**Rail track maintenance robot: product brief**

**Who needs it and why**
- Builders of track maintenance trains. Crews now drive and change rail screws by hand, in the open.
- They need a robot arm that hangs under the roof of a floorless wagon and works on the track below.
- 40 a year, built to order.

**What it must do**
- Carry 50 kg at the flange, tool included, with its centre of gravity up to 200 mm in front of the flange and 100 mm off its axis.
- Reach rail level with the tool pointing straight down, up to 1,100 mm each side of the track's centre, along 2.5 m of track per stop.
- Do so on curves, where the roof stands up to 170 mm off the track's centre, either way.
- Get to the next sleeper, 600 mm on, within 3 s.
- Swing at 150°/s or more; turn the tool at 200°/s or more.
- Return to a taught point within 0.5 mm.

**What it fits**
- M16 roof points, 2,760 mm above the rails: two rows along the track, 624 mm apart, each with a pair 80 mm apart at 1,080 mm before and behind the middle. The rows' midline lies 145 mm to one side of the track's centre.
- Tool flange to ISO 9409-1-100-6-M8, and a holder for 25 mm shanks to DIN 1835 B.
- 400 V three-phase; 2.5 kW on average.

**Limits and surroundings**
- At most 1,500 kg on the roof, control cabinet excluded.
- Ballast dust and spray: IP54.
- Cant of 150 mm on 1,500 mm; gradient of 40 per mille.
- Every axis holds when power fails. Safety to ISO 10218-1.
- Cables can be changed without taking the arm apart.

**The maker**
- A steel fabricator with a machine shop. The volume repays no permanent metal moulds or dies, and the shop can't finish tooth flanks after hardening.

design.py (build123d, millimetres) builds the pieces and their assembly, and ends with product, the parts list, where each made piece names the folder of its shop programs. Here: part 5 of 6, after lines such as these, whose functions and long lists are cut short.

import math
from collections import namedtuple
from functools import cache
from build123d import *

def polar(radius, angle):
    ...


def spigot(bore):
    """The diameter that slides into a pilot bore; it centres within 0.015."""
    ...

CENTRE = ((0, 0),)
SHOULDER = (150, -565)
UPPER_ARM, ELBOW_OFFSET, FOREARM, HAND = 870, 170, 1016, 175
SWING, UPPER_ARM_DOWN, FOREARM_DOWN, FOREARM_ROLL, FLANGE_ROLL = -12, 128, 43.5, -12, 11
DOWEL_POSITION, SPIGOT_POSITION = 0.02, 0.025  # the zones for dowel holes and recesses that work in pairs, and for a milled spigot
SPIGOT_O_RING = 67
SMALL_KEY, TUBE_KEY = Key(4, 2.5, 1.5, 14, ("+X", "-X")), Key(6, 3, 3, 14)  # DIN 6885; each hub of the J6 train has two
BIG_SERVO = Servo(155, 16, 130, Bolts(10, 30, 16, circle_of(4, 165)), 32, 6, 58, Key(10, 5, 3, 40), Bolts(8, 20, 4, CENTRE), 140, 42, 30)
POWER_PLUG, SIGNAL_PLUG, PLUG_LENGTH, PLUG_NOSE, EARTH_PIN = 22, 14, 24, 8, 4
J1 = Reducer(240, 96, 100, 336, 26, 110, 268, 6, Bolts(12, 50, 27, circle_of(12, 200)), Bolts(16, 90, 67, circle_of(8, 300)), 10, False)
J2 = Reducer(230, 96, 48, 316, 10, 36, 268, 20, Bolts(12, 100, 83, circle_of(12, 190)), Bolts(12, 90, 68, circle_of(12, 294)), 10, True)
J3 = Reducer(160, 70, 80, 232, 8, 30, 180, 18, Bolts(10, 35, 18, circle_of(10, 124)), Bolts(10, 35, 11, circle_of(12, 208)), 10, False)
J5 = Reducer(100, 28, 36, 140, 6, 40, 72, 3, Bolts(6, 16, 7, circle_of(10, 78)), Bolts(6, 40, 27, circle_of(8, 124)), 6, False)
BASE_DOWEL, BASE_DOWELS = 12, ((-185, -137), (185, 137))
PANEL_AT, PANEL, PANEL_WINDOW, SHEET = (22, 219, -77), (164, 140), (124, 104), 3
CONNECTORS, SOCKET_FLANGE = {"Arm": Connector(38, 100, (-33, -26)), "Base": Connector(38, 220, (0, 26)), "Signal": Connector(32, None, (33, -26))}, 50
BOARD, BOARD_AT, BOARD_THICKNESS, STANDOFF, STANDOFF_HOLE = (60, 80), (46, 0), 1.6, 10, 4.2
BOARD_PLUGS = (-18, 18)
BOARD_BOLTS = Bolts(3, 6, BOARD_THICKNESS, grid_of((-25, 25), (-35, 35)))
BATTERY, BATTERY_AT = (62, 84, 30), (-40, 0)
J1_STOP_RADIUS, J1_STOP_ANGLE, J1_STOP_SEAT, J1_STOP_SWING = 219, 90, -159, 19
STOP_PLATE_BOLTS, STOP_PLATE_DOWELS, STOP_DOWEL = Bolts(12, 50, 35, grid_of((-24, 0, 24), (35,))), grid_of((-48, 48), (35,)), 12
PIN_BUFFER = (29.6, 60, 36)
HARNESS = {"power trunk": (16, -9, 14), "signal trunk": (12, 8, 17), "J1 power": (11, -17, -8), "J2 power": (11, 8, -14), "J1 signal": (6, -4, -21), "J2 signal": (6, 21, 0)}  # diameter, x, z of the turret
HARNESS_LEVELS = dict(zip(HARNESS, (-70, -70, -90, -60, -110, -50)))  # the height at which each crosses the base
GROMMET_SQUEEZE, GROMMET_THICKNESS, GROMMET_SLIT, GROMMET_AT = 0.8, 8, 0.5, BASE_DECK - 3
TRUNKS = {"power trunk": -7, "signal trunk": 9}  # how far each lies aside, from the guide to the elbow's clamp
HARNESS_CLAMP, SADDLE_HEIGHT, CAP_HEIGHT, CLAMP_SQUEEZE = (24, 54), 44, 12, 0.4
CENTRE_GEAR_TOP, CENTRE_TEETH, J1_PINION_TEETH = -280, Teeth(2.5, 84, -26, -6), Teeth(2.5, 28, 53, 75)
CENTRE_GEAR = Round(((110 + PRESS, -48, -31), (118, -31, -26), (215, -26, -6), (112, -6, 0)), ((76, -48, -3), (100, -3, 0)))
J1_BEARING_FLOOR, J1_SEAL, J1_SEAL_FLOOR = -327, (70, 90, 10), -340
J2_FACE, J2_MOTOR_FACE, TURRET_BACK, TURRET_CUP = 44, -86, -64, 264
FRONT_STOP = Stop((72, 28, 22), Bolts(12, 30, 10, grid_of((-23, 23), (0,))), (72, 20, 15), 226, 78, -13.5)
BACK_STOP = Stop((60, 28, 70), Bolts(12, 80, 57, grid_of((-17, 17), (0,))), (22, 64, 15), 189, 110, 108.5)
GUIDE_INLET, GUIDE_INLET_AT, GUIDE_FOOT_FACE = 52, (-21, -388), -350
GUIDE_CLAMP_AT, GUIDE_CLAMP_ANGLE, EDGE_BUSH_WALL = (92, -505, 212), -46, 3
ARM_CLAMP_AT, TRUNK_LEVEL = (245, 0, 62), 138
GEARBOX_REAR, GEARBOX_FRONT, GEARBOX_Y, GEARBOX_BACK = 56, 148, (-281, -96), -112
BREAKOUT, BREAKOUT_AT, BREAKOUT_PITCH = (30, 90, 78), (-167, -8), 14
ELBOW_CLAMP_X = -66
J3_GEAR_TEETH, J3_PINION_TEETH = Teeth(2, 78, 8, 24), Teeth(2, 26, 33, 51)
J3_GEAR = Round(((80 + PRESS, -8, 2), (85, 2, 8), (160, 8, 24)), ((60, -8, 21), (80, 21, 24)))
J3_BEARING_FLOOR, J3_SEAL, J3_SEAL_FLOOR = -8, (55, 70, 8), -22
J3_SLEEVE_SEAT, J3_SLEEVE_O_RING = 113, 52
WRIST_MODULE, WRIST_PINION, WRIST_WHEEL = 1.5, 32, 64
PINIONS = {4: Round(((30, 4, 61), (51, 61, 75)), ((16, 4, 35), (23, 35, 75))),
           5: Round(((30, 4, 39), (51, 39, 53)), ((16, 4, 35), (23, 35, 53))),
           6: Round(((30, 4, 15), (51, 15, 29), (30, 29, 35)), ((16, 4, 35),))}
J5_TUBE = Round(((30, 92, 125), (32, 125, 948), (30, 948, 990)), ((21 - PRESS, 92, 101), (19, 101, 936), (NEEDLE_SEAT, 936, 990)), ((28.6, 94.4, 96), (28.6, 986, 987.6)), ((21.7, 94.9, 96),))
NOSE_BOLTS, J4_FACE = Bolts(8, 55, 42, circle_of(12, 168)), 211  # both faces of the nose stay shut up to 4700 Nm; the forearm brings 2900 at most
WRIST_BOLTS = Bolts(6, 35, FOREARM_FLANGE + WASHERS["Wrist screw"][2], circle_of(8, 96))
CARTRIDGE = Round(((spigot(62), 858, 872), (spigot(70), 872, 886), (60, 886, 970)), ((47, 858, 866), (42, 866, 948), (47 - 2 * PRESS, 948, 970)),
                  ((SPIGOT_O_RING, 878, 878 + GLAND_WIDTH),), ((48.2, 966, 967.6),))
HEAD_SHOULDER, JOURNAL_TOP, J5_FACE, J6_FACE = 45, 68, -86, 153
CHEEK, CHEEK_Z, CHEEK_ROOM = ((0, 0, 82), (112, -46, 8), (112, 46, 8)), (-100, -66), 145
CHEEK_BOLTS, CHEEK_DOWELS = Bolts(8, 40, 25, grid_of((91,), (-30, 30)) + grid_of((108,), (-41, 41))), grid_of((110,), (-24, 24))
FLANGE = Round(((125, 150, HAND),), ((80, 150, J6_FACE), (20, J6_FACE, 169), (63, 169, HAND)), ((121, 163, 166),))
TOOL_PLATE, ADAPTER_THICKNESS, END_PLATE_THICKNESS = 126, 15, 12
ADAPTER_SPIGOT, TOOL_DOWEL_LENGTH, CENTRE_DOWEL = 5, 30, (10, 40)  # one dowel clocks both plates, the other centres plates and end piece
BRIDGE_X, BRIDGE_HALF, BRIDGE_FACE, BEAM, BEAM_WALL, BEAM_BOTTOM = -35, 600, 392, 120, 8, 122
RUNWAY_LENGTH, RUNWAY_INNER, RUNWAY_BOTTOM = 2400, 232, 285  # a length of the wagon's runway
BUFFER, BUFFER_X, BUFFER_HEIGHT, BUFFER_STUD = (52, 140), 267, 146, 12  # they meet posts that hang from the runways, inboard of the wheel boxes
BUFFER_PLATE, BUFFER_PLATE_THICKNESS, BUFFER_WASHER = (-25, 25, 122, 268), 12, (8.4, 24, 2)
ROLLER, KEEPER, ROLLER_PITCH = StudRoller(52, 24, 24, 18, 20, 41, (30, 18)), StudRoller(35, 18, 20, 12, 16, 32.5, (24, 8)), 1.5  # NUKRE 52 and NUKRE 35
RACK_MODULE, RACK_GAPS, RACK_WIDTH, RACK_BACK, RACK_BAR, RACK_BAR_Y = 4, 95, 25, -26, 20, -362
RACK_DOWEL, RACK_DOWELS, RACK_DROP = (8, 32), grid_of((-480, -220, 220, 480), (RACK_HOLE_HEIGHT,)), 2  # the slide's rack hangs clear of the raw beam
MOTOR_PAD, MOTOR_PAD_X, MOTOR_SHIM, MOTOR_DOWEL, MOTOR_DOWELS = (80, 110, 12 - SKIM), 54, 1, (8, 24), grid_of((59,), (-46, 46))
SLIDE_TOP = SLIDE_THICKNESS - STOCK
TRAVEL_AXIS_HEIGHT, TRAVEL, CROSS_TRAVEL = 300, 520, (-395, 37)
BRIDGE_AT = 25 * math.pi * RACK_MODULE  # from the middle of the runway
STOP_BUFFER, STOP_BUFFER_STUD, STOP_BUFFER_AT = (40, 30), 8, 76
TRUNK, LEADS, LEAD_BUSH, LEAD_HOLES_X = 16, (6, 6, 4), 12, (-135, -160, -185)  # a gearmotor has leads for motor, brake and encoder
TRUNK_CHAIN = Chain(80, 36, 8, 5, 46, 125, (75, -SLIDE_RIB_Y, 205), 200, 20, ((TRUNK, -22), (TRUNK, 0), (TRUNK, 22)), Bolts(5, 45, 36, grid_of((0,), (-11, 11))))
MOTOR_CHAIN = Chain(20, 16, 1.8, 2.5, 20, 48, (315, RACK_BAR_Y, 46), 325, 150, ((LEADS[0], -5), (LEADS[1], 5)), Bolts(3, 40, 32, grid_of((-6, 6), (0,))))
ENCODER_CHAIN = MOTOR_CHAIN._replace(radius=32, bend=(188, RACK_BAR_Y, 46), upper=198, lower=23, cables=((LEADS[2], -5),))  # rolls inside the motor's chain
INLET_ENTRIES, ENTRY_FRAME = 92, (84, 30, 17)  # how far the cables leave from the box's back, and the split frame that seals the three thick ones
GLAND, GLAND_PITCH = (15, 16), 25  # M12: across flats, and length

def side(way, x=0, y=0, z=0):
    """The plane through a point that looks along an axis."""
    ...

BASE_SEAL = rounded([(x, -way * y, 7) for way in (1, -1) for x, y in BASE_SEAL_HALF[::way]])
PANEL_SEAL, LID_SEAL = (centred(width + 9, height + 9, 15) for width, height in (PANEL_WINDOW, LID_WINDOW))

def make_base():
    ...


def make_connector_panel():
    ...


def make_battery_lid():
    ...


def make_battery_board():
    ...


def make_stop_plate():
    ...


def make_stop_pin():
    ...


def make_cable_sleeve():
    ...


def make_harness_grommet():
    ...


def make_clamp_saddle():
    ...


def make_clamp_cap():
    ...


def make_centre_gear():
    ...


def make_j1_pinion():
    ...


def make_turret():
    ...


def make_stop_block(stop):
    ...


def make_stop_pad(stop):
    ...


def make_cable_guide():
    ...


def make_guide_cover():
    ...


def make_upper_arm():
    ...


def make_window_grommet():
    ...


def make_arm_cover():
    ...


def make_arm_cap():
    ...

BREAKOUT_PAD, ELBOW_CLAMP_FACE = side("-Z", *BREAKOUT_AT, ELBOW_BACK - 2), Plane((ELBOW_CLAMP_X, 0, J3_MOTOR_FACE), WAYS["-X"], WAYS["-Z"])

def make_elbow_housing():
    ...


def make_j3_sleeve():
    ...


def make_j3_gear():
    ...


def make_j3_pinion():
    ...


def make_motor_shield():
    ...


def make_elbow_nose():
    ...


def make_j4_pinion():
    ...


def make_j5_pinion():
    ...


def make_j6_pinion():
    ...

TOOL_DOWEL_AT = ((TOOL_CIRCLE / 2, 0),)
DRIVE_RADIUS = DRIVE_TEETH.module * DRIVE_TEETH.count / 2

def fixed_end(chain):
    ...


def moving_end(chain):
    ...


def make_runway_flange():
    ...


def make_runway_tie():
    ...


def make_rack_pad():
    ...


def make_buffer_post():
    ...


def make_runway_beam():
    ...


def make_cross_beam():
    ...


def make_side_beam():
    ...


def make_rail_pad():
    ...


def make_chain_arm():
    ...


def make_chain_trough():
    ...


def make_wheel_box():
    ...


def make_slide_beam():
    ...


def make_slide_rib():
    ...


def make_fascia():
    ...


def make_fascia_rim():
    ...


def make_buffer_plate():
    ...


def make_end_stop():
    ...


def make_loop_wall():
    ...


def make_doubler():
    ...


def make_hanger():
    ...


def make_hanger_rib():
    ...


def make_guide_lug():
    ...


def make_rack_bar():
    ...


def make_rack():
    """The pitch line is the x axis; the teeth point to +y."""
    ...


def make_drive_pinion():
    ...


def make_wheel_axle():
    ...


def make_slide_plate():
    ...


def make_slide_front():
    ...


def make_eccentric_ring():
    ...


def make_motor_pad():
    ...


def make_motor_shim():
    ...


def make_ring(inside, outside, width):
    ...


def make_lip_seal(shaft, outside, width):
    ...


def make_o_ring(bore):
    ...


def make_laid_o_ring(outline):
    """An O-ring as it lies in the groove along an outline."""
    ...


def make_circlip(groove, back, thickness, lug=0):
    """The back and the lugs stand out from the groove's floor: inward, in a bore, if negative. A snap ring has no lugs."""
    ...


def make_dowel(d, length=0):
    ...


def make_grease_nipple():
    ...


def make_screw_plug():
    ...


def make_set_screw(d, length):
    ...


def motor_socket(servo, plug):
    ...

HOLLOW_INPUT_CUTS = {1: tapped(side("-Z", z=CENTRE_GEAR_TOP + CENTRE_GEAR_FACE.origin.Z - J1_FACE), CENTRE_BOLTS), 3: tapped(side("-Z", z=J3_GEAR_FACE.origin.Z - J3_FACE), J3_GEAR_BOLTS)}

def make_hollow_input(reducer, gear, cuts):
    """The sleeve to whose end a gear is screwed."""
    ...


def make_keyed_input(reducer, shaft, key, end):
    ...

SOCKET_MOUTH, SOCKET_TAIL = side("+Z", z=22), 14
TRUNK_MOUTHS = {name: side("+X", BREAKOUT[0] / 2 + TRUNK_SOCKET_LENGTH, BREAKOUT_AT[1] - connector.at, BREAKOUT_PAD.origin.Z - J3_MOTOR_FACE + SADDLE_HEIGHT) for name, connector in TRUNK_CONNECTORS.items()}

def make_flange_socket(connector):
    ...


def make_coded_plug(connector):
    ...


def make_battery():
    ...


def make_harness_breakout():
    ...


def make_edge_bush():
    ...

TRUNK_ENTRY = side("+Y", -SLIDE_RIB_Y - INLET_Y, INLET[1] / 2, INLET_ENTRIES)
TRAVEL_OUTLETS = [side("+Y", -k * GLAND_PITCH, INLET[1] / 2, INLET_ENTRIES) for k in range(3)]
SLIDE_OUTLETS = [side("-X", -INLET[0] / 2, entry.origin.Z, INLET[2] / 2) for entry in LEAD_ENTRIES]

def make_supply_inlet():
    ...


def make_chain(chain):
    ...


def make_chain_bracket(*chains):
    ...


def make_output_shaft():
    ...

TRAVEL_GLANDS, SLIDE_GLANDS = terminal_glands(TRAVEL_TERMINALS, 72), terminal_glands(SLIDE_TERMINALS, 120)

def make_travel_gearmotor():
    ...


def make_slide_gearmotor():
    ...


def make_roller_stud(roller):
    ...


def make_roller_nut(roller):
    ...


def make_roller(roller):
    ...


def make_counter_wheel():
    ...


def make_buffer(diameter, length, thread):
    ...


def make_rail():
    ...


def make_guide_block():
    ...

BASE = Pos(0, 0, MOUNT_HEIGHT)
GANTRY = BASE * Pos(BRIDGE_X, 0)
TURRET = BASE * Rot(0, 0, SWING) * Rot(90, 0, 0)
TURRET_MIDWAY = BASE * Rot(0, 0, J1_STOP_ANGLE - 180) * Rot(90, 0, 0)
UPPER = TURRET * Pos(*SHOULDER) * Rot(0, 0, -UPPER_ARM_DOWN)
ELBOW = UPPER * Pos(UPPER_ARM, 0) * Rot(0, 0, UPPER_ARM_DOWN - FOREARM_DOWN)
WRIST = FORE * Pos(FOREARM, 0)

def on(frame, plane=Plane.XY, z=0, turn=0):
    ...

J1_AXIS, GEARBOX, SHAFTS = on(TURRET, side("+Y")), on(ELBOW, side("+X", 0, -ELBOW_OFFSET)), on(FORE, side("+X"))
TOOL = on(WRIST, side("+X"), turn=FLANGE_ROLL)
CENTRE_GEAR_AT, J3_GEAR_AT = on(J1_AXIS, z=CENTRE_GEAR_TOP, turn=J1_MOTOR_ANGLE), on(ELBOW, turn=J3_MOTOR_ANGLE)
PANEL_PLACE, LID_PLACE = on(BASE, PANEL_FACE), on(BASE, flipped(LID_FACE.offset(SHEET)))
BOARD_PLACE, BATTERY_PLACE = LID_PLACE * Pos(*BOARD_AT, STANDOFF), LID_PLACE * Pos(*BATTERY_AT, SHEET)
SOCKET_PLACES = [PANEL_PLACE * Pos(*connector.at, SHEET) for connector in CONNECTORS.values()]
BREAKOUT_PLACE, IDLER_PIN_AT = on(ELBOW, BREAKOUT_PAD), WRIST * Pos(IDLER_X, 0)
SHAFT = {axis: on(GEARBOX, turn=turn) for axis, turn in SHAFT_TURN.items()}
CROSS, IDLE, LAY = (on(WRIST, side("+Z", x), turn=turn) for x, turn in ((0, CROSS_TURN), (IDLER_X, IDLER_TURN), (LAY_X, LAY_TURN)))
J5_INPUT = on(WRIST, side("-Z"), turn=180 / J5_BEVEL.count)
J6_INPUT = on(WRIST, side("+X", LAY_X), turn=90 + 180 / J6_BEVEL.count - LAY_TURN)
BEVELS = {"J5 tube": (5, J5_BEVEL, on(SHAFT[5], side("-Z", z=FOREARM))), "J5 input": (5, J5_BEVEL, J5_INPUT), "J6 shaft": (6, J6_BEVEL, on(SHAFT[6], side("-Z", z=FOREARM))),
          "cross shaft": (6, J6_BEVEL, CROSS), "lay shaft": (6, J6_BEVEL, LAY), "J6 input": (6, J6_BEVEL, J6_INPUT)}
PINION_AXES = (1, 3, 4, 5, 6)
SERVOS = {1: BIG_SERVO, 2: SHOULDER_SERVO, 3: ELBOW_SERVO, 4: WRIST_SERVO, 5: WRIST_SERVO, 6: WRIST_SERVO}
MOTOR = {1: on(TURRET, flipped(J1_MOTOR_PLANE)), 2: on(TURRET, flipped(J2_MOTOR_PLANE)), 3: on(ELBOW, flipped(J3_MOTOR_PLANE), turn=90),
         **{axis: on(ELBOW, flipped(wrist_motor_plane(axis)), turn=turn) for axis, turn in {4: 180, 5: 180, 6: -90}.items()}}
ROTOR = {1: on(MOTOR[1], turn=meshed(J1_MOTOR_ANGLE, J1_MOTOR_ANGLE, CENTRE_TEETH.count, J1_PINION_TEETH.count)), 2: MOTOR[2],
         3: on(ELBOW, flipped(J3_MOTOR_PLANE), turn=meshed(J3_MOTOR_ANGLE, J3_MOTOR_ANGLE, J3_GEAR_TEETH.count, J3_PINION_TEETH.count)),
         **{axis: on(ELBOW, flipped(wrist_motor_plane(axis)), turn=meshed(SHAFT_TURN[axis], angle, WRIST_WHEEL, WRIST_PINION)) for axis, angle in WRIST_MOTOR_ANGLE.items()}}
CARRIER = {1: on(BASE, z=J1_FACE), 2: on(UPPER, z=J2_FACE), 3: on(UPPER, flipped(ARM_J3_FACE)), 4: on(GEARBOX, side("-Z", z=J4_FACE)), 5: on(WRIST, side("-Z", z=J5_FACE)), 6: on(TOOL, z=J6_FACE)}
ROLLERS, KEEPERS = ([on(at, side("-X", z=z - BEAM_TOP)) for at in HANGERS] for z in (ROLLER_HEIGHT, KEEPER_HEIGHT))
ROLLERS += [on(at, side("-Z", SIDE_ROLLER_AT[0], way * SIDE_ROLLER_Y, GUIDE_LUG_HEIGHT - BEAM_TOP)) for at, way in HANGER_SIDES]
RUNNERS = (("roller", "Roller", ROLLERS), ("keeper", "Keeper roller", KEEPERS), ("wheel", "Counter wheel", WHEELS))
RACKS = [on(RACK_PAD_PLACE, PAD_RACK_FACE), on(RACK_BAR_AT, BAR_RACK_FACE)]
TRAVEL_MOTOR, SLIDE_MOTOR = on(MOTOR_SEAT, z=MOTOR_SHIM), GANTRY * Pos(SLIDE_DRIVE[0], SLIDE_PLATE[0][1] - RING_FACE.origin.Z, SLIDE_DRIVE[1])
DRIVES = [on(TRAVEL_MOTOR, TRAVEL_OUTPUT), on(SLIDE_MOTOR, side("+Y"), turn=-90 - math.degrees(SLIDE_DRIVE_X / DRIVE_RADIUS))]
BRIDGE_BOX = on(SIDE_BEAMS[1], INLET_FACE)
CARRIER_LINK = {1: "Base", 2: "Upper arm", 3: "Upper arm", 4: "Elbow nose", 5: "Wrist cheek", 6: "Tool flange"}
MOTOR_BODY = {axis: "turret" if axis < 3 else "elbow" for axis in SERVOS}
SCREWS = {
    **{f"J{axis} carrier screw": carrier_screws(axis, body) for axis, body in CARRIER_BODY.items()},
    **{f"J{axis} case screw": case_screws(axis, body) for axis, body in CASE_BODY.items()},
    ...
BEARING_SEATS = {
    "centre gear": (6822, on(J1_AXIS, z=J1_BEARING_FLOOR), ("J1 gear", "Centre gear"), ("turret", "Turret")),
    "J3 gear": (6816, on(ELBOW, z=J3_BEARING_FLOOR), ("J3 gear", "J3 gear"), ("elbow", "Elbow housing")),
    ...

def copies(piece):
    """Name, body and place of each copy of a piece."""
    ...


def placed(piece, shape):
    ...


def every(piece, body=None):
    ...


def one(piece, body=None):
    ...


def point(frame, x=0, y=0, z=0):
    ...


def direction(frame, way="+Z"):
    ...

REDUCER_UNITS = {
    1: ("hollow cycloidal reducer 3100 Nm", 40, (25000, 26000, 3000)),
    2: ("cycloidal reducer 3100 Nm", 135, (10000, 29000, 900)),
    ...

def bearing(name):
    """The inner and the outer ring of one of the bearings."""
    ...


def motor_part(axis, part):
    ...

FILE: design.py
def join_list():
    # MAG fillet welds; the fascia is also plug welded through its holes.
    welds = [(f"{a}-{k}", f"{b}-{k}") for a, b in (("Runway flange", "Runway beam"), ("Fascia", "Cross beam"), ("Rail pad", "Cross beam"), ("Doubler", "Fascia")) for k in (1, 2)]
    welds += [(a, b) for tie, beam in (("Runway tie", "Runway beam"), ("Side beam", "Cross beam"), ("Slide rib", "Slide beam")) for a in every(tie) for b in every(beam)]
    for k, end in enumerate((1, 2, 2, 1), 1):
        welds += [(f"Hanger-{k}", f"Cross beam-{end}"), (f"Wheel box-{k}", f"Fascia-{end}")]
        welds += [(f"Hanger rib-{rib}", other) for rib in (2 * k - 1, 2 * k) for other in (f"Hanger-{k}", f"Cross beam-{end}")]
        welds += [(f"Guide lug-{k}", f"Hanger-{k}"), (f"Guide lug-{k}", f"Hanger rib-{2 * k - k % 2}"), (f"Fascia rim-{k}", f"Fascia-{(k + 1) // 2}")]
    welds += [("Rack pad-1", "Runway beam-1"), ("Rack bar-1", "Cross beam-1"), ("Chain arm-1", "Cross beam-1"), ("Motor pad-1", "Cross beam-1"), ("Chain trough-1", "Slide front-1")]
    welds += [(name, "Slide plate-1") for piece in ("Slide beam", "Slide rib", "Chain trough", "Slide front") for name in every(piece)]
    welds += [("Loop wall-1", name) for name in every("Slide beam")]
    # Bearing rings drawn at the nominal size have a transition fit, and are held by shoulders, gear hubs and circlips
    presses = [(part, one(piece, body)) for name, (_, _, *holders) in BEARING_SEATS.items() for part, (body, piece) in zip(bearing(name), holders)]
    presses.remove((bearing("J5 rear")[1], "J4 tube-1"))  # this ring floats
    # Dowels (m6 in H7), lip seals and the sealing cap bring their own oversize, which is not drawn
    presses += [(f"J{axis} dowel-1", one(link)) for axis, link in CARRIER_LINK.items()]  # into the bare link, so no reducer's bearing takes the force
    # Plugs are pushed in and locked by their coupling rings, and the standoffs are clinched
    presses += [(f"{plug} plug-{axis}", motor_part(axis, part)) for axis in SERVOS for plug, part in (("Power", "stator"), ("Encoder", "encoder"))]
    presses += [(f"{name} plug-1", f"{name} socket-1") for name in CONNECTORS] + [(f"{name.capitalize()} plug-1", "Harness breakout-1") for name in TRUNKS]
    presses += [*((name, "Battery lid-1") for name in every("Standoff")), *((name, "Wrist yoke-1") for name in every("Cheek dowel"))]
    presses += [("Harness grommet-1", "Cable sleeve-1"), ("Sleeve seal-1", "Turret-1"), ("Tube seal-1", "Bevel cartridge-1"), ("Yoke seal-1", "Wrist yoke-1"), ("Wrist dowel-1", "Forearm-1"), ("Tool dowel-1", "Tool flange-1")]
    presses += zip(every("Cable bush"), ["Rack bar-1"] * 3 + ["Cross beam-1"] * 3)
    presses += zip(every("Needle bearing"), ("J5 tube-1", "J5 tube-1", "Idler-1"))
    presses += [("Idler pin-1", "Wrist yoke-1"), ("Seal sleeve-1", "Wrist housing-1"), ("Edge bush-1", "Cable guide-1"), ("Window grommet-1", "Upper arm-1"), ("Centre dowel-1", "End piece-1")]
    presses += [(name, "Base-1") for name in every("Base dowel")] + [("J3 sleeve seal-1", "Elbow housing-1"), ("Sealing cap-1", "Wrist yoke-1")]
    presses += [*zip(every("Stop dowel"), ("Base-1", "Base-1", "Turret-1", "Turret-1")), ("Pin buffer-1", "Stop pin-1")]
    presses += [(name, holder) for body, holder in (("roof", "Rack pad-1"), ("bridge", "Rack bar-1")) for name in every("Rack dowel", body)] + [(name, "Motor pad-1") for name in every("Motor dowel")]
    clips, pads = zip(every("Circlip 25"), every("Wheel axle")), [(f"{name} pad-1", f"{name} block-1") for name in ("Stop", "Back stop")]
    return [[*pair, kind] for kind, pairs in (("weld", welds), ("press", presses), ("snap", clips), ("glue", pads)) for pair in pairs]


# ======== Motion

def joint(name, parent, body, frame, way="+Z", kind="hinge", **more):
    return {"name": name, "type": kind, "on": parent, "moves": body, "at": point(frame), "axis": direction(frame, way), **more}


def joint_list():
    lean = 90 - UPPER_ARM_DOWN  # J2 from the plumb line, forward positive
    lift = FOREARM_DOWN + lean  # J3 from square to the upper arm, stretching positive
    spindles = {
        "J1 gear": ("turret", CENTRE_GEAR_AT), "J3 gear": ("elbow", J3_GEAR_AT), "J4 tube": ("elbow", on(GEARBOX, z=GEARBOX_FRONT)), "J5 tube": ("forearm", on(SHAFTS, z=CARTRIDGE.inner[2][1])),
        "J6 shaft": ("forearm", on(SHAFTS, z=J5_TUBE.inner[2][1])), "J5 input": ("forearm", J5_INPUT), "cross shaft": ("forearm", CROSS), "idler": ("wrist", IDLE),
        "lay shaft": ("wrist", LAY), "J6 input": ("wrist", J6_INPUT), "travel pinion": ("bridge", DRIVES[0]), "slide pinion": ("slide", DRIVES[1]),
        **{f"J{axis} rotor": (MOTOR_BODY[axis], ROTOR[axis]) for axis in SERVOS},
        **{f"{body} {k}": ("bridge", at) for body, _, places in RUNNERS for k, at in enumerate(places, 1)},
    }
    return [
        joint("travel", "roof", "bridge", on(GANTRY, z=RUNWAY_BOTTOM), "+Y", "slide", range=[-TRAVEL - BRIDGE_AT, TRAVEL - BRIDGE_AT]),
        joint("cross travel", "bridge", "slide", on(GANTRY, z=BEAM_BOTTOM), "+X", "slide", range=CROSS_TRAVEL),
        joint("J1", "slide", "turret", CARRIER[1], range=[J1_STOP_ANGLE - 360 - SWING, J1_STOP_ANGLE - SWING]),
        joint("stop pin", "slide", "stop pin", on(BASE, z=J1_STOP_SEAT), range=[-J1_STOP_SWING, J1_STOP_SWING]),
        joint("J2", "turret", "upper arm", UPPER, range=[-90 - lean, 135 - lean]),
        joint("J3", "upper arm", "elbow", ELBOW, "-Z", range=[-70 - lift, 190 - lift]),
        joint("J4", "elbow", "forearm", on(SHAFTS, z=J4_FACE), range=[-360 - FOREARM_ROLL, 360 - FOREARM_ROLL]),
        joint("J5", "forearm", "wrist", WRIST, range=[-125, 125]),
        joint("J6", "wrist", "flange", on(TOOL, z=HAND), range=[-360 - FLANGE_ROLL, 360 - FLANGE_ROLL]),
        *(joint(body, parent, body, frame) for body, (parent, frame) in spindles.items()),
    ]


def couple(follows, drive, ratio, follower, driver, **more):
    return {"follows": follows, "drive": drive, "ratio": ratio, "between": [follower, driver], **more}


def couple_list():
    # The wrist is a differential: the J5 rotor also follows J4, and the J6 rotor J4 and J5. Each couple names its own axis only
    inputs = {1: "J1 gear", 2: "J2 rotor", 3: "J3 gear", 4: "J4 tube", 5: "J5 input", 6: "J6 input"}
    spur, per_mm = -WRIST_WHEEL / WRIST_PINION, math.degrees(1 / DRIVE_RADIUS)
    return [
        *(couple(body, f"J{axis}", REDUCER_UNITS[axis][1], f"J{axis} reducer input-1", f"J{axis} reducer {'case' if axis == 4 else 'carrier'}-1", unit=True) for axis, body in inputs.items()),
        couple("J1 rotor", "J1 gear", -CENTRE_TEETH.count / J1_PINION_TEETH.count, "J1 pinion-1", "Centre gear-1"),
        couple("J3 rotor", "J3 gear", -J3_GEAR_TEETH.count / J3_PINION_TEETH.count, "J3 pinion-1", "J3 gear-1"),
        couple("J4 rotor", "J4 tube", spur, "J4 pinion-1", "J4 tube-1"),
        couple("J5 tube", "J5 input", 1, one("J5 bevel", "J5 tube"), one("J5 bevel", "J5 input")),
        couple("J5 rotor", "J5 tube", spur, "J5 pinion-1", "J5 wheel-1"),
        couple("lay shaft", "J6 input", -1, one("J6 bevel", "lay shaft"), one("J6 bevel", "J6 input")),
        couple("idler", "lay shaft", -1, "Idler-1", one("Gear shaft", "lay shaft")),
        couple("cross shaft", "idler", -1, one("Gear shaft", "cross shaft"), "Idler-1"),
        couple("J6 shaft", "cross shaft", 1, one("J6 bevel", "J6 shaft"), one("J6 bevel", "cross shaft")),
        couple("J6 rotor", "J6 shaft", spur, "J6 pinion-1", "J6 wheel-1"),
        couple("travel pinion", "travel", -per_mm, "Drive pinion-1", "Rack-1"),
        couple("slide pinion", "cross travel", -per_mm, "Drive pinion-2", "Rack-2"),
        *({"follows": f"{body} {k + 1}", "drive": "travel", "between": [f"{piece}-{k + 1}", f"Runway flange-{2 if k % 4 < 2 else 1}"], "friction": True}
          for body, piece, places in RUNNERS for k in range(len(places))),
    ]

def drive_list():
    # Rated: the motor's standstill torque x ratio x 0.8, rounded down; peak: what the reducer takes in starting and stopping.
    ratings = {1: (2300, 5500, 175), 2: (3020, 6500, 175), 3: (1230, 3000, 175), 4: (230, 540, 250), 5: (230, 480, 250), 6: (150, 320, 355)}
    turns_with = {5: {"with": "J4"}, 6: {"with": "J5"}}  # the J6 motor turns with J4 as well
    return [
        {"joint": "travel", "by": ["Travel gearmotor-1", "Travel output shaft-1"], "rated": 2400, "peak": 4500, "speed": 300, "brake": True},
        {"joint": "cross travel", "by": ["Slide gearmotor-1", "Slide output shaft-1"], "rated": 2400, "peak": 4500, "speed": 300, "brake": True},
        *({"joint": f"J{axis}", "by": [motor_part(axis, "stator"), motor_part(axis, "rotor")], "rated": rated, "peak": peak, "speed": speed, "brake": True, **turns_with.get(axis, {})}
          for axis, (rated, peak, speed) in ratings.items()),
    ]


# ======== Order of assembly

def tolerance_list():
    """Two round fits that go in at once are held closer than the general tolerance."""
    cheek, plates = CHEEK_Z[1], (*CENTRE, *TOOL_DOWEL_AT)
    fits = {
        "Wrist yoke": [(*at, cheek + 3) for at in CHEEK_DOWELS],
        "Wrist cheek": [(*at, cheek - 3) for at in CHEEK_DOWELS] + [(J5.carrier / 2, 0, J5_FACE + 1)],
        "Tool flange": [(*TOOL_DOWEL_AT[0], HAND - 3), (FLANGE.inner[-1][0] / 2, 0, HAND - 3)],
        "Adapter plate": [(*at, ADAPTER_THICKNESS / 2) for at in plates],
        "End plate": [(*at, END_PLATE_THICKNESS / 2) for at in plates],
    }
    held = {piece: {"features": [{"at": list(at), "position": DOWEL_POSITION} for at in places]} for piece, places in fits.items()}
    held["Adapter plate"]["features"].append({"at": [spigot(FLANGE.inner[-1][0]) / 2, 0, -ADAPTER_SPIGOT / 2], "position": SPIGOT_POSITION})
    return held


def put(names, frame=None, way="+Z", travel=60):
    """A step: copies, a group, or all copies of a piece come in from a direction of the frame."""
    if isinstance(names, str):
        names = every(names) or [names]
    return {"put": names, "from": direction(frame, way), "travel": travel} if frame else {"put": names}


def steer(names, *moves):
    """A step along several moves (frame, direction, distance), from the copies' place outward."""
    return put(names) | {"path": [[distance * share for share in direction(frame, way)] for frame, way, distance in moves]}


def screw_in(name, beyond=20):
    _, bolts, faces = SCREWS[name]
    return put(name, faces[0], travel=bolts.length + beyond)


def each(piece, way="+Z", travel=60, body=None):
    return [put([name], at, way, travel) for name, its_body, at in copies(piece) if body in (None, its_body)]


def group(name, *steps):
    return {"group": name, "steps": list(steps)}


def reducer_parts(axis):
    return [f"J{axis} reducer {part}-1" for part in ("case", "carrier", "input")]


def motor_group(axis):
    steps = [put([motor_part(axis, part) for part in ("stator", "rotor", "brake", "encoder")])]
    if axis in PINION_AXES:
        washer = one("Pinion washer" if axis in PINIONS else f"J{axis} pinion washer", f"J{axis} rotor")
        steps += [put(f"J{axis} pinion", ROTOR[axis]), put(washer, ROTOR[axis]), put(f"J{axis} pinion screw", ROTOR[axis], travel=70)]
    return group(f"J{axis} motor", *steps)


def fit_motor(axis):
    return [put(motor_part(axis, "O-ring"), MOTOR[axis], "-Z", 20), put(f"@J{axis} motor", MOTOR[axis], "-Z", 85), screw_in(f"J{axis} motor screw"),
            put([f"Power plug-{axis}", f"Encoder plug-{axis}"], MOTOR[axis], "+Y", 12)]


def keyed_gear(body, frame, way, key, keys, gear, clip, reach=40):
    """Keys, gear and circlip go on in line with their shaft; a bevel gear has a shim on each side."""
    shims = [put(name, frame, way, reach) for name in every(gear.replace("bevel", "shim"), body) if "bevel" in gear]
    keys = [steer(name, (frame, key_side, key.sunk + 0.1), (frame, way, reach)) for name, key_side in zip(keys, key.sides)]
    return [*shims[:1], *keys, put(one(gear, body), frame, way, reach), *shims[1:], put(clip, frame, way, reach)]


def fit_bevel(body):
    """A bevel gear that goes on from its apex."""
    axis, _, at = BEVELS[body]
    key, clip = (TUBE_KEY, "Circlip 30") if axis == 5 else (SMALL_KEY, "Circlip 12")
    return keyed_gear(body, at, "-Z", key, every(f"Key {key.width}", body), f"J{axis} bevel", one(clip, body), 110)


def wrist_groups():
    return [
        group("J5 unit", put(reducer_parts(5)), *fit_bevel("J5 input")),
        group("J6 unit", put(reducer_parts(6)), *fit_bevel("J6 input")),
        group("tool flange", put("Tool flange"), put("J6 dowel", TOOL, "-Z")),
        group("cheek", put("Wrist cheek"), put("J5 dowel", WRIST)),
        group("yoke", put("Wrist yoke"), *each("Grease plug", travel=20, body="wrist"),
              put("Yoke seal", WRIST, "-Z", 20), put("Idler pin", WRIST), put(bearing("lay lower"), WRIST, travel=80), put(one("Bearing spacer", "wrist"), WRIST, travel=80),
              put(one("Inner spacer", "lay shaft"), WRIST, travel=80), put(bearing("lay upper"), WRIST), put(every("Bore clip", "wrist"), WRIST),
              put(one("Gear shaft", "lay shaft"), WRIST, travel=100), *fit_bevel("lay shaft"), put("Sealing cap", WRIST, "-Z"),
              put("J6 O-ring", WRIST, "+X"), put("@J6 unit", WRIST, "+X"), screw_in("J6 case screw"),
              put("@tool flange", TOOL), screw_in("J6 carrier screw")),
        group("idler", put("Idler"), put(one("Needle bearing", "idler"), WRIST)),
        group("wrist", put("Wrist housing"), put("Seal sleeve", WRIST), *each("Grease plug", travel=20, body="forearm"),
              put(bearing("cross lower"), WRIST), put(one("Bearing spacer", "forearm"), WRIST), put(one("Inner spacer", "cross shaft"), WRIST), put(bearing("cross upper"), WRIST),
              put(every("Bore clip", "forearm"), WRIST), put("J5 O-ring", WRIST, "-Z"), put("@yoke", WRIST, travel=150), put(bearing("yoke"), WRIST), put("Snap ring 52", WRIST),
              put(one("Gear shaft", "cross shaft"), WRIST, travel=100), put("@idler", WRIST), put("Idler washer", WRIST), put("Circlip 15", WRIST),
              *fit_bevel("cross shaft"), put("@J5 unit", WRIST, "-Z"), screw_in("J5 case screw"), put("Cheek dowel", WRIST, "-Z"),
              put("@cheek", WRIST, "-Z"), screw_in("J5 carrier screw"), screw_in("Cheek screw"), put("Gear cover O-ring", WRIST), put("Gear cover", WRIST), screw_in("Gear cover screw")),
    ]


def forearm_groups():
    keys_5, keys_6, clips_5, clips_6 = every("Key 6", "J5 tube"), every("Key 4", "J6 shaft"), every("Circlip 30", "J5 tube"), every("Circlip 12", "J6 shaft")
    return [
        group("outer tube", put("J4 tube"), put(bearing("J4 rear"), SHAFTS, travel=110), put(bearing("J4 front"), SHAFTS, travel=110), put("Circlip 45", SHAFTS, travel=100),
              put(one("Key 6", "J4 tube"), SHAFT[4], "+X")),
        group("middle tube", put("J5 tube"), *(put(name, SHAFTS) for name in ("Needle bearing-1", "Needle spacer", "Needle bearing-2"))),
        group("cartridge", put("Bevel cartridge"), put(one("Spigot O-ring", "forearm"), SHAFTS, "-Z"), put("Tube seal", SHAFTS, "-Z"), put(bearing("J5 middle"), SHAFTS), put(bearing("J5 front"), SHAFTS),
              put("Snap ring 47", SHAFTS)),
        group("nose", put("Elbow nose"), put("J4 dowel", SHAFTS)),
        group("forearm", put("Forearm"), put("J4 O-ring", SHAFTS, "-Z"), put(reducer_parts(4), SHAFTS, "-Z"), screw_in("J4 case screw"),
              put("@nose", SHAFTS, "-Z"), *each("Nose plug"), put("J4 carrier washer", SHAFTS, "-Z"), screw_in("J4 carrier screw"),
              put("@outer tube", SHAFTS, "-Z", 120), put("@cartridge", SHAFTS),
              put("@middle tube", SHAFTS, "-Z", 900), put(bearing("J5 rear"), SHAFTS, "-Z"),
              *keyed_gear("J5 tube", SHAFT[5], "-Z", TUBE_KEY, keys_5[:1], "J5 wheel", clips_5[0]), *keyed_gear("J5 tube", SHAFT[5], "+Z", TUBE_KEY, keys_5[1:], "J5 bevel", clips_5[1]),
              put("J6 shaft", SHAFTS, "-Z", 940), put(bearing("J6 rear"), SHAFTS, "-Z"), put("Snap ring 21", SHAFTS, "-Z"),
              *keyed_gear("J6 shaft", SHAFT[6], "-Z", SMALL_KEY, keys_6[:2], "J6 wheel", clips_6[0]), *keyed_gear("J6 shaft", SHAFT[6], "+Z", SMALL_KEY, keys_6[2:], "J6 bevel", clips_6[1]),
              put("Wrist dowel", SHAFTS), put("@wrist", SHAFTS, travel=160),
              *(steer(name, (at, "+Z", back), (at, (*spot, 0), 1)) for piece, back in (("Wrist washer", 2), ("Wrist screw", WRIST_BOLTS.length + 2))
                for (name, _, at), spot in zip(copies(piece), WRIST_BOLTS.spots))),
    ]


def fit_clamp(body, screw):
    return [*each("Clamp saddle", travel=90, body=body), *each("Clamp cap", body=body), screw_in(screw, 40)]


def arm_groups():
    return [
        *(motor_group(axis) for axis in SERVOS),
        group("J1 unit", put(reducer_parts(1)), put("Centre gear", BASE, "-Z"), screw_in("Centre gear screw"), put(bearing("centre gear"), BASE, "-Z")),
        group("turret", put("Turret"), put("Sleeve seal", BASE, travel=100), put("J1 O-ring", BASE), put("@J1 unit", BASE, travel=90), screw_in("J1 case screw"),
              *each("Grease nipple", travel=20, body="turret"), *each("Grease plug", travel=20, body="turret"), *each("Stop dowel", body="turret"),
              *each("Stop block"), screw_in("J2 stop screw"), *each("Stop pad", travel=10), *each("Back stop block"), screw_in("Back stop screw"), *each("Back stop pad", travel=10)),
        group("upper arm", put("Upper arm"), put("Window grommet", UPPER, "-Z", 20), put("J2 dowel", UPPER, "-Z"), put("J3 dowel", UPPER, "-Z"), put(reducer_parts(2), UPPER, "-Z"), screw_in("J2 carrier screw")),
        group("J3 unit", put(reducer_parts(3)), put("J3 gear", ELBOW, "-Z"), screw_in("J3 gear screw"), put(bearing("J3 gear"), ELBOW, "-Z")),
        group("elbow", put("Elbow housing"), put("J3 sleeve seal", ELBOW, travel=120), put("J3 O-ring", ELBOW), put("@J3 unit", ELBOW, travel=110), screw_in("J3 case screw"),
              *each("Grease nipple", travel=20, body="elbow"), *each("Grease plug", travel=20, body="elbow")),
        group("elbow sleeve", put("J3 sleeve"), put("J3 sleeve O-ring", UPPER, "-Z", 140)),
        group("sleeve", put("Cable sleeve"), put(one("Spigot O-ring", "slide"), BASE, "-Z", 200)),
        group("panel", put("Connector panel"), put([f"{name} socket-1" for name in CONNECTORS], PANEL_PLACE), screw_in("Socket screw")),
        group("lid", put("Battery lid"), put("Standoff", LID_PLACE, "-Z"), put("Battery board", LID_PLACE), screw_in("Board screw"), put("Battery", LID_PLACE), screw_in("Battery screw")),
        group("J1 stop", put("Stop plate"), put("Stop pin", BASE, travel=100), put("Pin buffer", BASE, "-Z"), put(one("Circlip 30", "stop pin"), BASE, "-Z")),
        group("arm", put("Base"), put("Base dowel", BASE), put("J1 dowel", BASE, "-Z"), *each("Stop dowel", body="slide"), put("@J1 stop", BASE, "-Z"), screw_in("Stop plate screw"),
              put("@turret", BASE, "-Z"), screw_in("J1 carrier screw"), put("@sleeve", BASE, travel=360), screw_in("Sleeve screw"),
              put("J2 O-ring", TURRET), put("@upper arm", TURRET, travel=300), screw_in("J2 case screw"), *fit_motor(1), *fit_motor(2),
              put("@elbow", ELBOW, "-Z"), screw_in("J3 carrier screw"), put("@elbow sleeve", UPPER, travel=200), screw_in("J3 sleeve screw", 60),
              put("@forearm", SHAFTS, travel=100), *each("Nose screw", travel=250), *(step for axis in (3, 4, 5, 6) for step in fit_motor(axis)),
              *each("Harness breakout"), screw_in("Breakout screw"), put("Motor shield", ELBOW, "-Y", 220), screw_in("Shield screw"),
              put("Cable guide", TURRET, travel=120), screw_in("Guide screw"), put("Edge bush", TURRET, travel=80),
              # The harness hangs on the panel, and is drawn in from there.
              put("Panel O-ring", PANEL_PLACE), put("@panel", PANEL_PLACE), screw_in("Panel screw"), put("Harness grommet", BASE, travel=180),
              *each("Power trunk plug", travel=12), *each("Signal trunk plug", travel=12), put("Fairlead", UPPER),
              *fit_clamp("elbow", "Elbow clamp screw"), *fit_clamp("upper arm", "Arm clamp screw"), *fit_clamp("turret", "Guide clamp screw"),
              put("Arm cap", UPPER), screw_in("Arm cap screw"), put("Arm cover", UPPER), screw_in("Arm cover screw"), put("Guide cover", TURRET), screw_in("Guide cover screw"),
              put("Lid O-ring", LID_PLACE, "-Z"), put("@lid", LID_PLACE, "-Z"), screw_in("Lid screw"),
              put("Base O-ring", BASE)),
        group("end piece", put("End piece"), put("Centre dowel", TOOL, "-Z"), put("End plate", TOOL, "-Z"), screw_in("End piece screw"), *each("Shank screw", travel=25)),
    ]


def slide_stops(way):
    """The end stop on one side of the bridge."""
    def there(piece):
        return [name for name, _, at in copies(piece) if at.position.X * way > 0]

    return [put(there("End stop"), BASE, "-Z"), put(there("Bridge stop screw"), BASE, "-Z", 110), put(there("Stop buffer"), BASE, (-way, 0, 0), 15)]


def gantry_groups():
    return [
        group("travel drive", put(["Travel gearmotor-1", "Travel output shaft-1"]), put("Drive pinion-1", DRIVES[0]), put("Circlip 32-1", DRIVES[0])),
        group("slide", put("Slide plate"), put("Slide beam", BASE), put("Slide rib", BASE), put("Chain trough", BASE, "-Y"), put("Loop wall", BASE, travel=100), put("Slide front", BASE, "-Y"),
              put("Guide block", BASE), screw_in("Block screw"),
              put("Lead clamp", BASE, travel=120), screw_in("Lead clamp screw"), put("Trunk clamp", BASE), screw_in("Trunk clamp screw"),
              put("Eccentric ring", BASE, "-Y"), put(["Slide gearmotor-1", "Slide output shaft-1"], BASE, "-Y"), screw_in("Slide motor screw")),
        group("bridge", put("Cross beam-1"), put("Side beam", BASE), put("Cross beam-2", BASE, "+Y"), put("Rack bar", BASE, "-Z"), put("Hanger", BASE), put("Hanger rib", BASE, travel=120),
              put("Rail pad", BASE, "-Z"), put("Motor pad", BASE), put("Guide lug", BASE), put("Chain arm", BASE, "+Y"), *each("Fascia"), *each("Fascia rim"), *each("Doubler"), put("Wheel box", BASE, "-Z", 150),
              put("Rail", BASE, "-Z"), screw_in("Rail screw"), put("Rack-2", BASE, "-Z"), *each("Rack dowel", travel=40, body="bridge"), screw_in("Bridge rack screw"), *each("Cable bush", "-Z", 30),
              put("Motor chain", BASE, "-Z", 120), put("Encoder chain", BASE, "-Y"), screw_in("Lead chain screw"),
              *each("Buffer plate"), *each("Buffer washer"), *each("Buffer screw"), *each("Buffer", travel=30),
              *slide_stops(1), put("@slide", BASE, "-X", 1250), *slide_stops(-1),
              *(steer(name, (BASE, "+Y", 36), (BASE, "-X", 20), (BASE, "-Z", 120)) for name in ("Drive pinion-2", "Circlip 32-2")),
              *(put([f"Roller stud-{k}", f"Roller-{k}"], at, travel=45) for k, at in enumerate(ROLLERS, 1)), *each("Roller nut"),
              *(steer([f"Keeper stud-{k}", f"Keeper roller-{k}"], (at, "+Z", 60), (BASE, "+Z", 150)) for k, at in enumerate(KEEPERS, 1)), *each("Keeper nut"),
              put("Counter wheel", BASE, travel=180), *each("Wheel axle", travel=140), *each("Circlip 25", "-Z", 8),
              *(steer(piece, (BRIDGE_BOX, "+Z", out), (BASE, "+Z", 250)) for piece, out in (("Supply inlet", 10), ("Bridge box screw", 121)))),
    ]


def order_list():
    return [
        put("Runway beam-1"), put("Runway tie", BASE), put("Runway beam-2", BASE, "+X"), put("Runway flange", BASE, "-Z"),
        put("Rack pad", RACKS[0]), put("Rack-1", RACKS[0]), *each("Rack dowel", travel=40, body="roof"), screw_in("Runway rack screw"),
        *gantry_groups(), put("@bridge", BASE, "-Y", 2200), put("Motor shim", BASE), steer("@travel drive", (BASE, "+X", 26), (BASE, "+Z", 150)),
        put("Motor dowel", BASE, travel=180), screw_in("Travel motor screw", 180),
        *each("Buffer post"), screw_in("Runway stop screw", 80), put("Trunk chain", BASE, travel=400), screw_in("Trunk chain screw"),
        *wrist_groups(), *forearm_groups(), *arm_groups(),
        put("@arm", BASE, "-Z"), *each("Base bolt", travel=250), put([f"{name} plug-1" for name in CONNECTORS], PANEL_PLACE, travel=20),
        put("Tool dowel", TOOL), put("Adapter plate", TOOL), put("@end piece", TOOL), screw_in("Tool screw"),
    ]


# ======== Cables

def run(body, frame, radius, *corners):
    """A cable's way on one body: straight from corner to corner, with bends of the radius."""
    points = [Vector(*corner) for corner in corners]
    ways = [(b - a).normalized() for a, b in zip(points, points[1:])]
    marks = [(points[0], ways[0])]
    for corner, before, after in zip(points[1:], ways, ways[1:]):
        leg = radius * math.tan(math.radians(before.get_angle(after)) / 2)
        marks += [(corner - before * leg, before), (corner + after * leg, after)]
    return [[body, point(frame, *at), direction(frame, tuple(way))] for at, way in marks + [(points[-1], ways[-1])]]


def cable(d, *legs, finish="black rubber"):
    return {"d": d, "finish": finish, "through": [mark for body, frame, *corners in legs for mark in run(body, frame, 3.2 * d, *corners)]}


def seen_from(frame, place, x=0, y=0, z=0):
    return tuple(point(frame.inverse() * place, x, y, z))


def to_plug(axis, plug, lead):
    """The last two corners of a motor's cable."""
    frame, place = TURRET if axis < 3 else ELBOW, on(MOTOR[axis], motor_socket(SERVOS[axis], plug), PLUG_LENGTH)
    return seen_from(frame, place, z=lead), seen_from(frame, place)


def through_base(name, socket, pin):
    """From a pin of a base socket through its hole in the grommet, and down the sleeve."""
    (_, x, z), level = HARNESS[name], HARNESS_LEVELS[name]
    start, (down_x, down_y, _) = seen_from(BASE, SOCKET_PLACES[socket], *pin, -SOCKET_TAIL), seen_from(BASE, TURRET_MIDWAY, x, 0, z)
    return [("slide", BASE, start, (start[0], 180, start[2]), (start[0] + 5 * pin[0], 70, level), (down_x, down_y, level), (down_x, down_y, GROMMET_AT - 4)),
            *wound("slide", on(TURRET_MIDWAY, side("+Y")), x, -z, GROMMET_AT, J1_SEAL_FLOOR, SWING + 180 - J1_STOP_ANGLE)]


def wound(body, frame, x, y, z0, z1, turn):
    """The legs of a cable that winds about the frame's z axis, from (x, y) at z0 until it has made its turn at z1."""
    lead = math.radians(turn) / abs(z1 - z0)
    return [(body, on(frame, z=z0 + share * (z1 - z0), turn=share * turn), (x + y * lead, y - x * lead, 1), (x - y * lead, y + x * lead, -1)) for share in (0.25, 0.5, 0.75)]


def turret_lead(name, socket, pin, turn, *rest):
    """Down the sleeve to the height "turn", back along the turret to the depth of the next corner, and on to a motor."""
    d, x, z = HARNESS[name]
    return cable(d, *through_base(name, socket, pin), ("turret", TURRET, (x, J1_SEAL_FLOOR, z), (x, turn, z), (x, turn, rest[0][2]), *rest))


# The harness is made up and plugged on the bench, from screened, polyurethane-sheathed robot cable for 360 degrees of twist a metre each way.
# It is drawn in, and out again, plugs first and one cable after the other. The power trunk leads, with a plug 32 across; the signal trunk's is 26 across,
# so it needs 42 beside the power trunk. They pass their own holes in the panel, the J1 sleeve (60), the edge bush (46), the guide's bore (70),
# the upper arm's hollow and throat, and the J3 sleeve (48). Grommet, fairlead and clamps are open at the side, and go on afterwards.
def elbow_trunk(name, socket, pin):
    """Along the axes of J1, J2 and J3, with a clamp after each, to its plug on the breakout."""
    (d, x, z), aside, end = HARNESS[name], TRUNKS[name], seen_from(ELBOW, on(BREAKOUT_PLACE, TRUNK_MOUTHS[name], PLUG_LENGTH))
    inlet, hub = ((at[0] + polar(aside, GUIDE_CLAMP_ANGLE + 90)[0], at[1] + polar(aside, GUIDE_CLAMP_ANGLE + 90)[1]) for at in (GUIDE_INLET_AT, SHOULDER))
    in_guide, in_arm = GUIDE_CLAMP_AT[2] + SADDLE_HEIGHT, ARM_CLAMP_AT[2] + SADDLE_HEIGHT
    return cable(d, *through_base(name, socket, pin),
                 ("turret", TURRET, (x, J1_SEAL_FLOOR, z), (x, -404, z), (*inlet, 165), (*inlet, in_guide), (*hub, in_guide), (*hub, 202)),
                 ("upper arm", UPPER, (0, aside, 160), (0, aside, in_arm), (300, aside, in_arm), (540, aside, TRUNK_LEVEL), (UPPER_ARM, aside, TRUNK_LEVEL), (UPPER_ARM, aside, 84)),
                 *wound("upper arm", UPPER * Pos(UPPER_ARM, 0), 0, aside, 84, -16, UPPER_ARM_DOWN - FOREARM_DOWN),
                 ("elbow", ELBOW, (0, aside, -16), (0, aside, end[2]), (ELBOW_CLAMP_X - 22, aside, end[2]), (end[0] + 10, *end[1:]), end))


def elbow_leads():
    """From the breakout's power row and from its signal row to the four motors of the elbow."""
    top, low, leads = BREAKOUT_PAD.origin.Z - BREAKOUT[2], BREAKOUT_AT[1] - BREAKOUT[1] / 2, []
    for way, plug, sizes, rises in zip((1, -1), (POWER_PLUG, SIGNAL_PLUG), ((9, 7, 7, 7), (6, 6, 6, 6)), ((32, 30, 68), (24, 24, 24))):
        x = BREAKOUT_AT[0] + way * BREAKOUT_PITCH / 2
        for axis, d, y, rise in zip((3, 4, 5), sizes, (25, 2, -40), rises):
            last = to_plug(axis, plug, rise)
            leads.append(cable(d, ("elbow", ELBOW, (x, y, top), (x, y, top - 24 if axis == 3 else last[0][2]), *last)))
        last = to_plug(6, plug, 23)
        leads.append(cable(sizes[3], ("elbow", ELBOW, (x, low, -45), (x, low - 16, -45), (x + 44, last[0][1], -45), (x + 44, *last[0][1:]), *last)))
    return leads


def round_bend(chain, y):
    """The legs of a cable that lies at y in a chain's bend."""
    return [("bridge", GANTRY * Pos(*chain.bend) * Rot(0, angle, 0), (-0.5, y, chain.radius), (0.5, y, chain.radius)) for angle in range(0, 181, 45)]


def supply_loop(socket):
    """From the bridge's box through the trunk chain, over the slide and through its window to a base plug."""
    (d, y), (_, middle, z), radius = TRUNK_CHAIN.cables[socket], TRUNK_CHAIN.bend, TRUNK_CHAIN.radius
    start, end = seen_from(GANTRY, on(BRIDGE_BOX, TRUNK_ENTRY), y, 0, ENTRY_FRAME[2]), seen_from(GANTRY, on(SOCKET_PLACES[socket], SOCKET_MOUTH, PLUG_LENGTH))
    lane, floor, turn = middle + y, z - radius, y - 100
    return cable(d, ("bridge", GANTRY, start, (start[0], lane, z + radius), (fixed_end(TRUNK_CHAIN), lane, z + radius)), *round_bend(TRUNK_CHAIN, y),
                 ("slide", GANTRY, (moving_end(TRUNK_CHAIN), lane, floor), (turn, lane, floor), (turn, -90, floor), (end[0], 180, floor), (end[0], 245, floor), (end[0], 323, 29), (end[0], 323, end[2]), end))


def into_gland(body, place):
    return body, place, (0, 0, GLAND[1] + 6), (0, 0, GLAND[1])


def slide_motor_lead(k):
    """Through the cross beam and its bushes, round one of the two small chains, behind the pinion and under the gearbox to its gland."""
    chain, (d, y) = [(chain, lead) for chain in (MOTOR_CHAIN, ENCODER_CHAIN) for lead in chain.cables][k]
    start, gland = seen_from(GANTRY, on(BRIDGE_BOX, SLIDE_OUTLETS[k], GLAND[1])), on(SLIDE_MOTOR, SLIDE_GLANDS[k])
    hole, lane, top, floor, front = LEAD_HOLES_X[k], RACK_BAR_Y + y, chain.bend[2] + chain.radius, chain.bend[2] - chain.radius, seen_from(GANTRY, gland)[1]
    dip, level, back, drop = 72 - 8 * k, SLIDE_TOP + (4, 4, 10)[k], RACK_BAR_Y + 10 * k - 5, 8 * k - 266
    return cable(d, ("bridge", GANTRY, start, (start[0], RACK_BAR_Y, start[2]), (hole, RACK_BAR_Y, start[2]), (hole, RACK_BAR_Y, dip), (-95, lane, dip), (-50, lane, top), (fixed_end(chain), lane, top)),
                 *round_bend(chain, y),
                 ("slide", GANTRY, (moving_end(chain), lane, floor), (74, lane, floor), (36, lane, level), (-120, lane, level), (-200, back, level),
                  (drop, back, level), (drop, back, -30), (drop, front, -30), (drop, front, -10)),
                 into_gland("slide", gland), finish="grey plastic")


def travel_motor_lead(k):
    """From the bridge's box over the trunk chain and the motor to its gland."""
    start, (x, y, _) = seen_from(GANTRY, on(BRIDGE_BOX, TRAVEL_OUTLETS[k], GLAND[1])), seen_from(GANTRY, on(TRAVEL_MOTOR, TRAVEL_GLANDS[k]))
    top, bow = 412 - 8 * k, x + 62 - 8 * k
    gland = seen_from(GANTRY, on(TRAVEL_MOTOR, TRAVEL_GLANDS[k], GLAND[1]))
    return cable(LEADS[k], ("bridge", GANTRY, start, (*start[:2], 276), (x - 10, start[1], 276), (x - 10, start[1], top), (x - 10, y, top), (bow, y, top), (bow, y, gland[2]), gland), finish="grey plastic")


def cable_list():
    encoder = to_plug(1, SIGNAL_PLUG, 30)
    return [
        elbow_trunk("power trunk", 0, (0, 0)),
        elbow_trunk("signal trunk", 2, (-3, 7)),
        turret_lead("J1 power", 1, (-9, 0), -410, *to_plug(1, POWER_PLUG, 60)),
        turret_lead("J2 power", 1, (9, 0), -400, *to_plug(2, POWER_PLUG, 53)),
        turret_lead("J1 signal", 2, (3, -10), -425, (-4, encoder[0][1], -200), *encoder),
        turret_lead("J2 signal", 2, (9, -2), -374, *to_plug(2, SIGNAL_PLUG, 105)),
        *elbow_leads(),
        cable(3, ("slide", LID_PLACE, (*BATTERY_AT, SHEET + BATTERY[2]), (*BATTERY_AT, 48), (BOARD_AT[0] + BOARD_PLUGS[0], 0, 48), (BOARD_AT[0] + BOARD_PLUGS[0], 0, STANDOFF + BOARD_THICKNESS))),
        cable(4, ("slide", BASE, seen_from(BASE, BOARD_PLACE, BOARD_PLUGS[1], 0, BOARD_THICKNESS), seen_from(BASE, BOARD_PLACE, BOARD_PLUGS[1], 0, 110), (110, 20, -100), (84, 130, -80), seen_from(BASE, SOCKET_PLACES[2], 10, 7, -SOCKET_TAIL))),
        *(lead(k) for lead in (supply_loop, slide_motor_lead, travel_motor_lead) for k in range(3)),
    ]


if __name__ == "__main__":
    assembly = Compound(children=[
        *placed("Runway flange", make_runway_flange()),  # Runway flange
        *placed("Runway beam", make_runway_beam()),  # Runway beam
        *placed("Runway tie", make_runway_tie()),  # Runway tie
        *placed("Rack pad", make_rack_pad()),  # Rack pad
        *placed("Buffer post", make_buffer_post()),  # Buffer post
        *placed("Rack", make_rack()),  # Rack
        *placed("End stop", make_end_stop()),  # End stop
        *placed("Stop buffer", make_buffer(*STOP_BUFFER, STOP_BUFFER_STUD)),  # Stop buffer
        *placed("Cross beam", make_cross_beam()),  # Cross beam
        *placed("Side beam", make_side_beam()),  # Side beam
        *placed("Rail pad", make_rail_pad()),  # Rail pad
        *placed("Chain arm", make_chain_arm()),  # Chain arm
        *placed("Trunk chain", make_chain(TRUNK_CHAIN)),  # Trunk chain
        *placed("Motor chain", make_chain(MOTOR_CHAIN)),  # Motor chain
        *placed("Encoder chain", make_chain(ENCODER_CHAIN)),  # Encoder chain
        *placed("Fascia", make_fascia()),  # Fascia
        *placed("Fascia rim", make_fascia_rim()),  # Fascia rim
        *placed("Doubler", make_doubler()),  # Doubler
        *placed("Buffer plate", make_buffer_plate()),  # Buffer plate
        *placed("Buffer washer", make_ring(*BUFFER_WASHER)),  # Buffer washer
        *placed("Buffer", make_buffer(*BUFFER, BUFFER_STUD)),  # Buffer
        *placed("Hanger", make_hanger()),  # Hanger
        *placed("Hanger rib", make_hanger_rib()),  # Hanger rib
        *placed("Guide lug", make_guide_lug()),  # Guide lug
        *placed("Roller stud", make_roller_stud(ROLLER)),  # Roller stud
        *placed("Keeper stud", make_roller_stud(KEEPER)),  # Keeper stud
        *placed("Roller nut", make_roller_nut(ROLLER)),  # Roller nut
        *placed("Keeper nut", make_roller_nut(KEEPER)),  # Keeper nut
        *placed("Wheel box", make_wheel_box()),  # Wheel box
        *placed("Wheel axle", make_wheel_axle()),  # Wheel axle
        *placed("Circlip 25", make_circlip(23.9, 3, 1.2, lug=4.4)),  # Circlip 25
        *placed("Rack bar", make_rack_bar()),  # Rack bar
        *placed("Rack dowel", make_dowel(*RACK_DOWEL)),  # Rack dowel
        *placed("Motor pad", make_motor_pad()),  # Motor pad
        *placed("Motor shim", make_motor_shim()),  # Motor shim
        *placed("Motor dowel", make_dowel(*MOTOR_DOWEL)),  # Motor dowel
        *placed("Cable bush", make_ring(max(LEADS), LEAD_BUSH + 0.4, RACK_BAR + BEAM_WALL)),  # Cable bush
        *placed("Rail", make_rail()),  # Rail
        *placed("Travel gearmotor", make_travel_gearmotor()),  # Travel gearmotor
        *placed("Supply inlet", make_supply_inlet()),  # Supply inlet
        *placed("Roller", make_roller(ROLLER)),  # Roller
        *placed("Keeper roller", make_roller(KEEPER)),  # Keeper roller
        *placed("Counter wheel", make_counter_wheel()),  # Counter wheel
        *placed("Travel output shaft", make_output_shaft()),  # Travel output shaft
        *placed("Slide output shaft", make_output_shaft()),  # Slide output shaft
        *placed("Drive pinion", make_drive_pinion()),  # Drive pinion
        *placed("Circlip 32", make_circlip(30.3, 3.6, 1.5, lug=5.2)),  # Circlip 32
        *placed("Slide plate", make_slide_plate()),  # Slide plate
        *placed("Slide beam", make_slide_beam()),  # Slide beam
        *placed("Slide rib", make_slide_rib()),  # Slide rib
        *placed("Chain trough", make_chain_trough()),  # Chain trough
        *placed("Slide front", make_slide_front()),  # Slide front
        *placed("Eccentric ring", make_eccentric_ring()),  # Eccentric ring
        *placed("Loop wall", make_loop_wall()),  # Loop wall
        *placed("Lead clamp", make_chain_bracket(MOTOR_CHAIN, ENCODER_CHAIN)),  # Lead clamp
        *placed("Trunk clamp", make_chain_bracket(TRUNK_CHAIN)),  # Trunk clamp
        *placed("Guide block", make_guide_block()),  # Guide block
        *placed("Slide gearmotor", make_slide_gearmotor()),  # Slide gearmotor
        *placed("Base", make_base()),  # Base

        *placed("Base dowel", make_dowel(BASE_DOWEL)),  # Base dowel
        *placed("Stop plate", make_stop_plate()),  # Stop plate
        *placed("Stop pin", make_stop_pin()),  # Stop pin
        *placed("Cable sleeve", make_cable_sleeve()),  # Cable sleeve
        *placed("Spigot O-ring", make_o_ring(SPIGOT_O_RING)),  # Spigot O-ring
        *placed("Base O-ring", make_laid_o_ring(BASE_SEAL)),  # Base O-ring
        *placed("Panel O-ring", make_laid_o_ring(PANEL_SEAL)),  # Panel O-ring
        *placed("Lid O-ring", make_laid_o_ring(LID_SEAL)),  # Lid O-ring
        *placed("Harness grommet", make_harness_grommet()),  # Harness grommet
        *placed("Connector panel", make_connector_panel()),  # Connector panel
        *placed("Arm socket", make_flange_socket(CONNECTORS["Arm"])),  # Arm socket
        *placed("Base socket", make_flange_socket(CONNECTORS["Base"])),  # Base socket
        *placed("Signal socket", make_flange_socket(CONNECTORS["Signal"])),  # Signal socket
        *placed("Arm plug", make_coded_plug(CONNECTORS["Arm"])),  # Arm plug
        *placed("Base plug", make_coded_plug(CONNECTORS["Base"])),  # Base plug
        *placed("Signal plug", make_coded_plug(CONNECTORS["Signal"])),  # Signal plug
        *placed("Battery lid", make_battery_lid()),  # Battery lid
        *placed("Battery", make_battery()),  # Battery
        *placed("Standoff", make_ring(BOARD_BOLTS.d, STANDOFF_HOLE, STANDOFF)),  # Standoff
        *placed("Battery board", make_battery_board()),  # Battery board
        *placed("Turret", make_turret()),  # Turret
        *placed("Stop block", make_stop_block(FRONT_STOP)),  # Stop block
        *placed("Back stop block", make_stop_block(BACK_STOP)),  # Back stop block
        *placed("Stop pad", make_stop_pad(FRONT_STOP)),  # Stop pad
        *placed("Back stop pad", make_stop_pad(BACK_STOP)),  # Back stop pad
        *placed("Stop dowel", make_dowel(STOP_DOWEL)),  # Stop dowel
        *placed("Pin buffer", make_ring(*PIN_BUFFER)),  # Pin buffer
        *placed("Sleeve seal", make_lip_seal(*J1_SEAL)),  # Sleeve seal
        *placed("Grease nipple", make_grease_nipple()),  # Grease nipple
        *placed("Grease plug", make_set_screw(6, 6)),  # Grease plug
        *placed("Cable guide", make_cable_guide()),  # Cable guide
        *placed("Edge bush", make_edge_bush()),  # Edge bush
        *placed("Clamp saddle", make_clamp_saddle()),  # Clamp saddle
        *placed("Clamp cap", make_clamp_cap()),  # Clamp cap
        *placed("Guide cover", make_guide_cover()),  # Guide cover
        *placed("J1 reducer input", make_hollow_input(J1, CENTRE_GEAR, HOLLOW_INPUT_CUTS[1])),  # J1 reducer input
        *placed("Centre gear", make_centre_gear()),  # Centre gear
        *placed("J1 pinion", make_j1_pinion()),  # J1 pinion
        *placed("J4 pinion", make_j4_pinion()),  # J4 pinion
        *placed("J5 pinion", make_j5_pinion()),  # J5 pinion
        *placed("J6 pinion", make_j6_pinion()),  # J6 pinion
        *placed("J1 pinion washer", make_ring(8.4, 42, 3)),  # J1 pinion washer
        *placed("Pinion washer", make_ring(5.3, 22, 2)),  # Pinion washer
        *placed("J2 reducer input", make_keyed_input(J2, BIG_SERVO.shaft, BIG_SERVO.key, J2_MOTOR_FACE + BIG_SERVO.shoulder - J2_FACE)),  # J2 reducer input
        *placed("J3 reducer input", make_hollow_input(J3, J3_GEAR, HOLLOW_INPUT_CUTS[3])),  # J3 reducer input
        *placed("J3 gear", make_j3_gear()),  # J3 gear
        *placed("J3 pinion", make_j3_pinion()),  # J3 pinion
        *placed("J3 pinion washer", make_ring(8.4, 30, 3)),  # J3 pinion washer
        *placed("J3 sleeve", make_j3_sleeve()),  # J3 sleeve
        *placed("J3 sleeve O-ring", make_o_ring(J3_SLEEVE_O_RING)),  # J3 sleeve O-ring
        *placed("J3 sleeve seal", make_lip_seal(*J3_SEAL)),  # J3 sleeve seal
        *placed("Upper arm", make_upper_arm()),  # Upper arm
        *placed("Window grommet", make_window_grommet()),  # Window grommet
        *placed("Arm cover", make_arm_cover()),  # Arm cover
        *placed("Arm cap", make_arm_cap()),  # Arm cap
        *placed("Elbow housing", make_elbow_housing()),  # Elbow housing
        *placed("Motor shield", make_motor_shield()),  # Motor shield
        *placed("Elbow nose", make_elbow_nose()),  # Elbow nose
        *placed("Nose plug", make_screw_plug()),  # Nose plug
        *placed("Harness breakout", make_harness_breakout()),  # Harness breakout
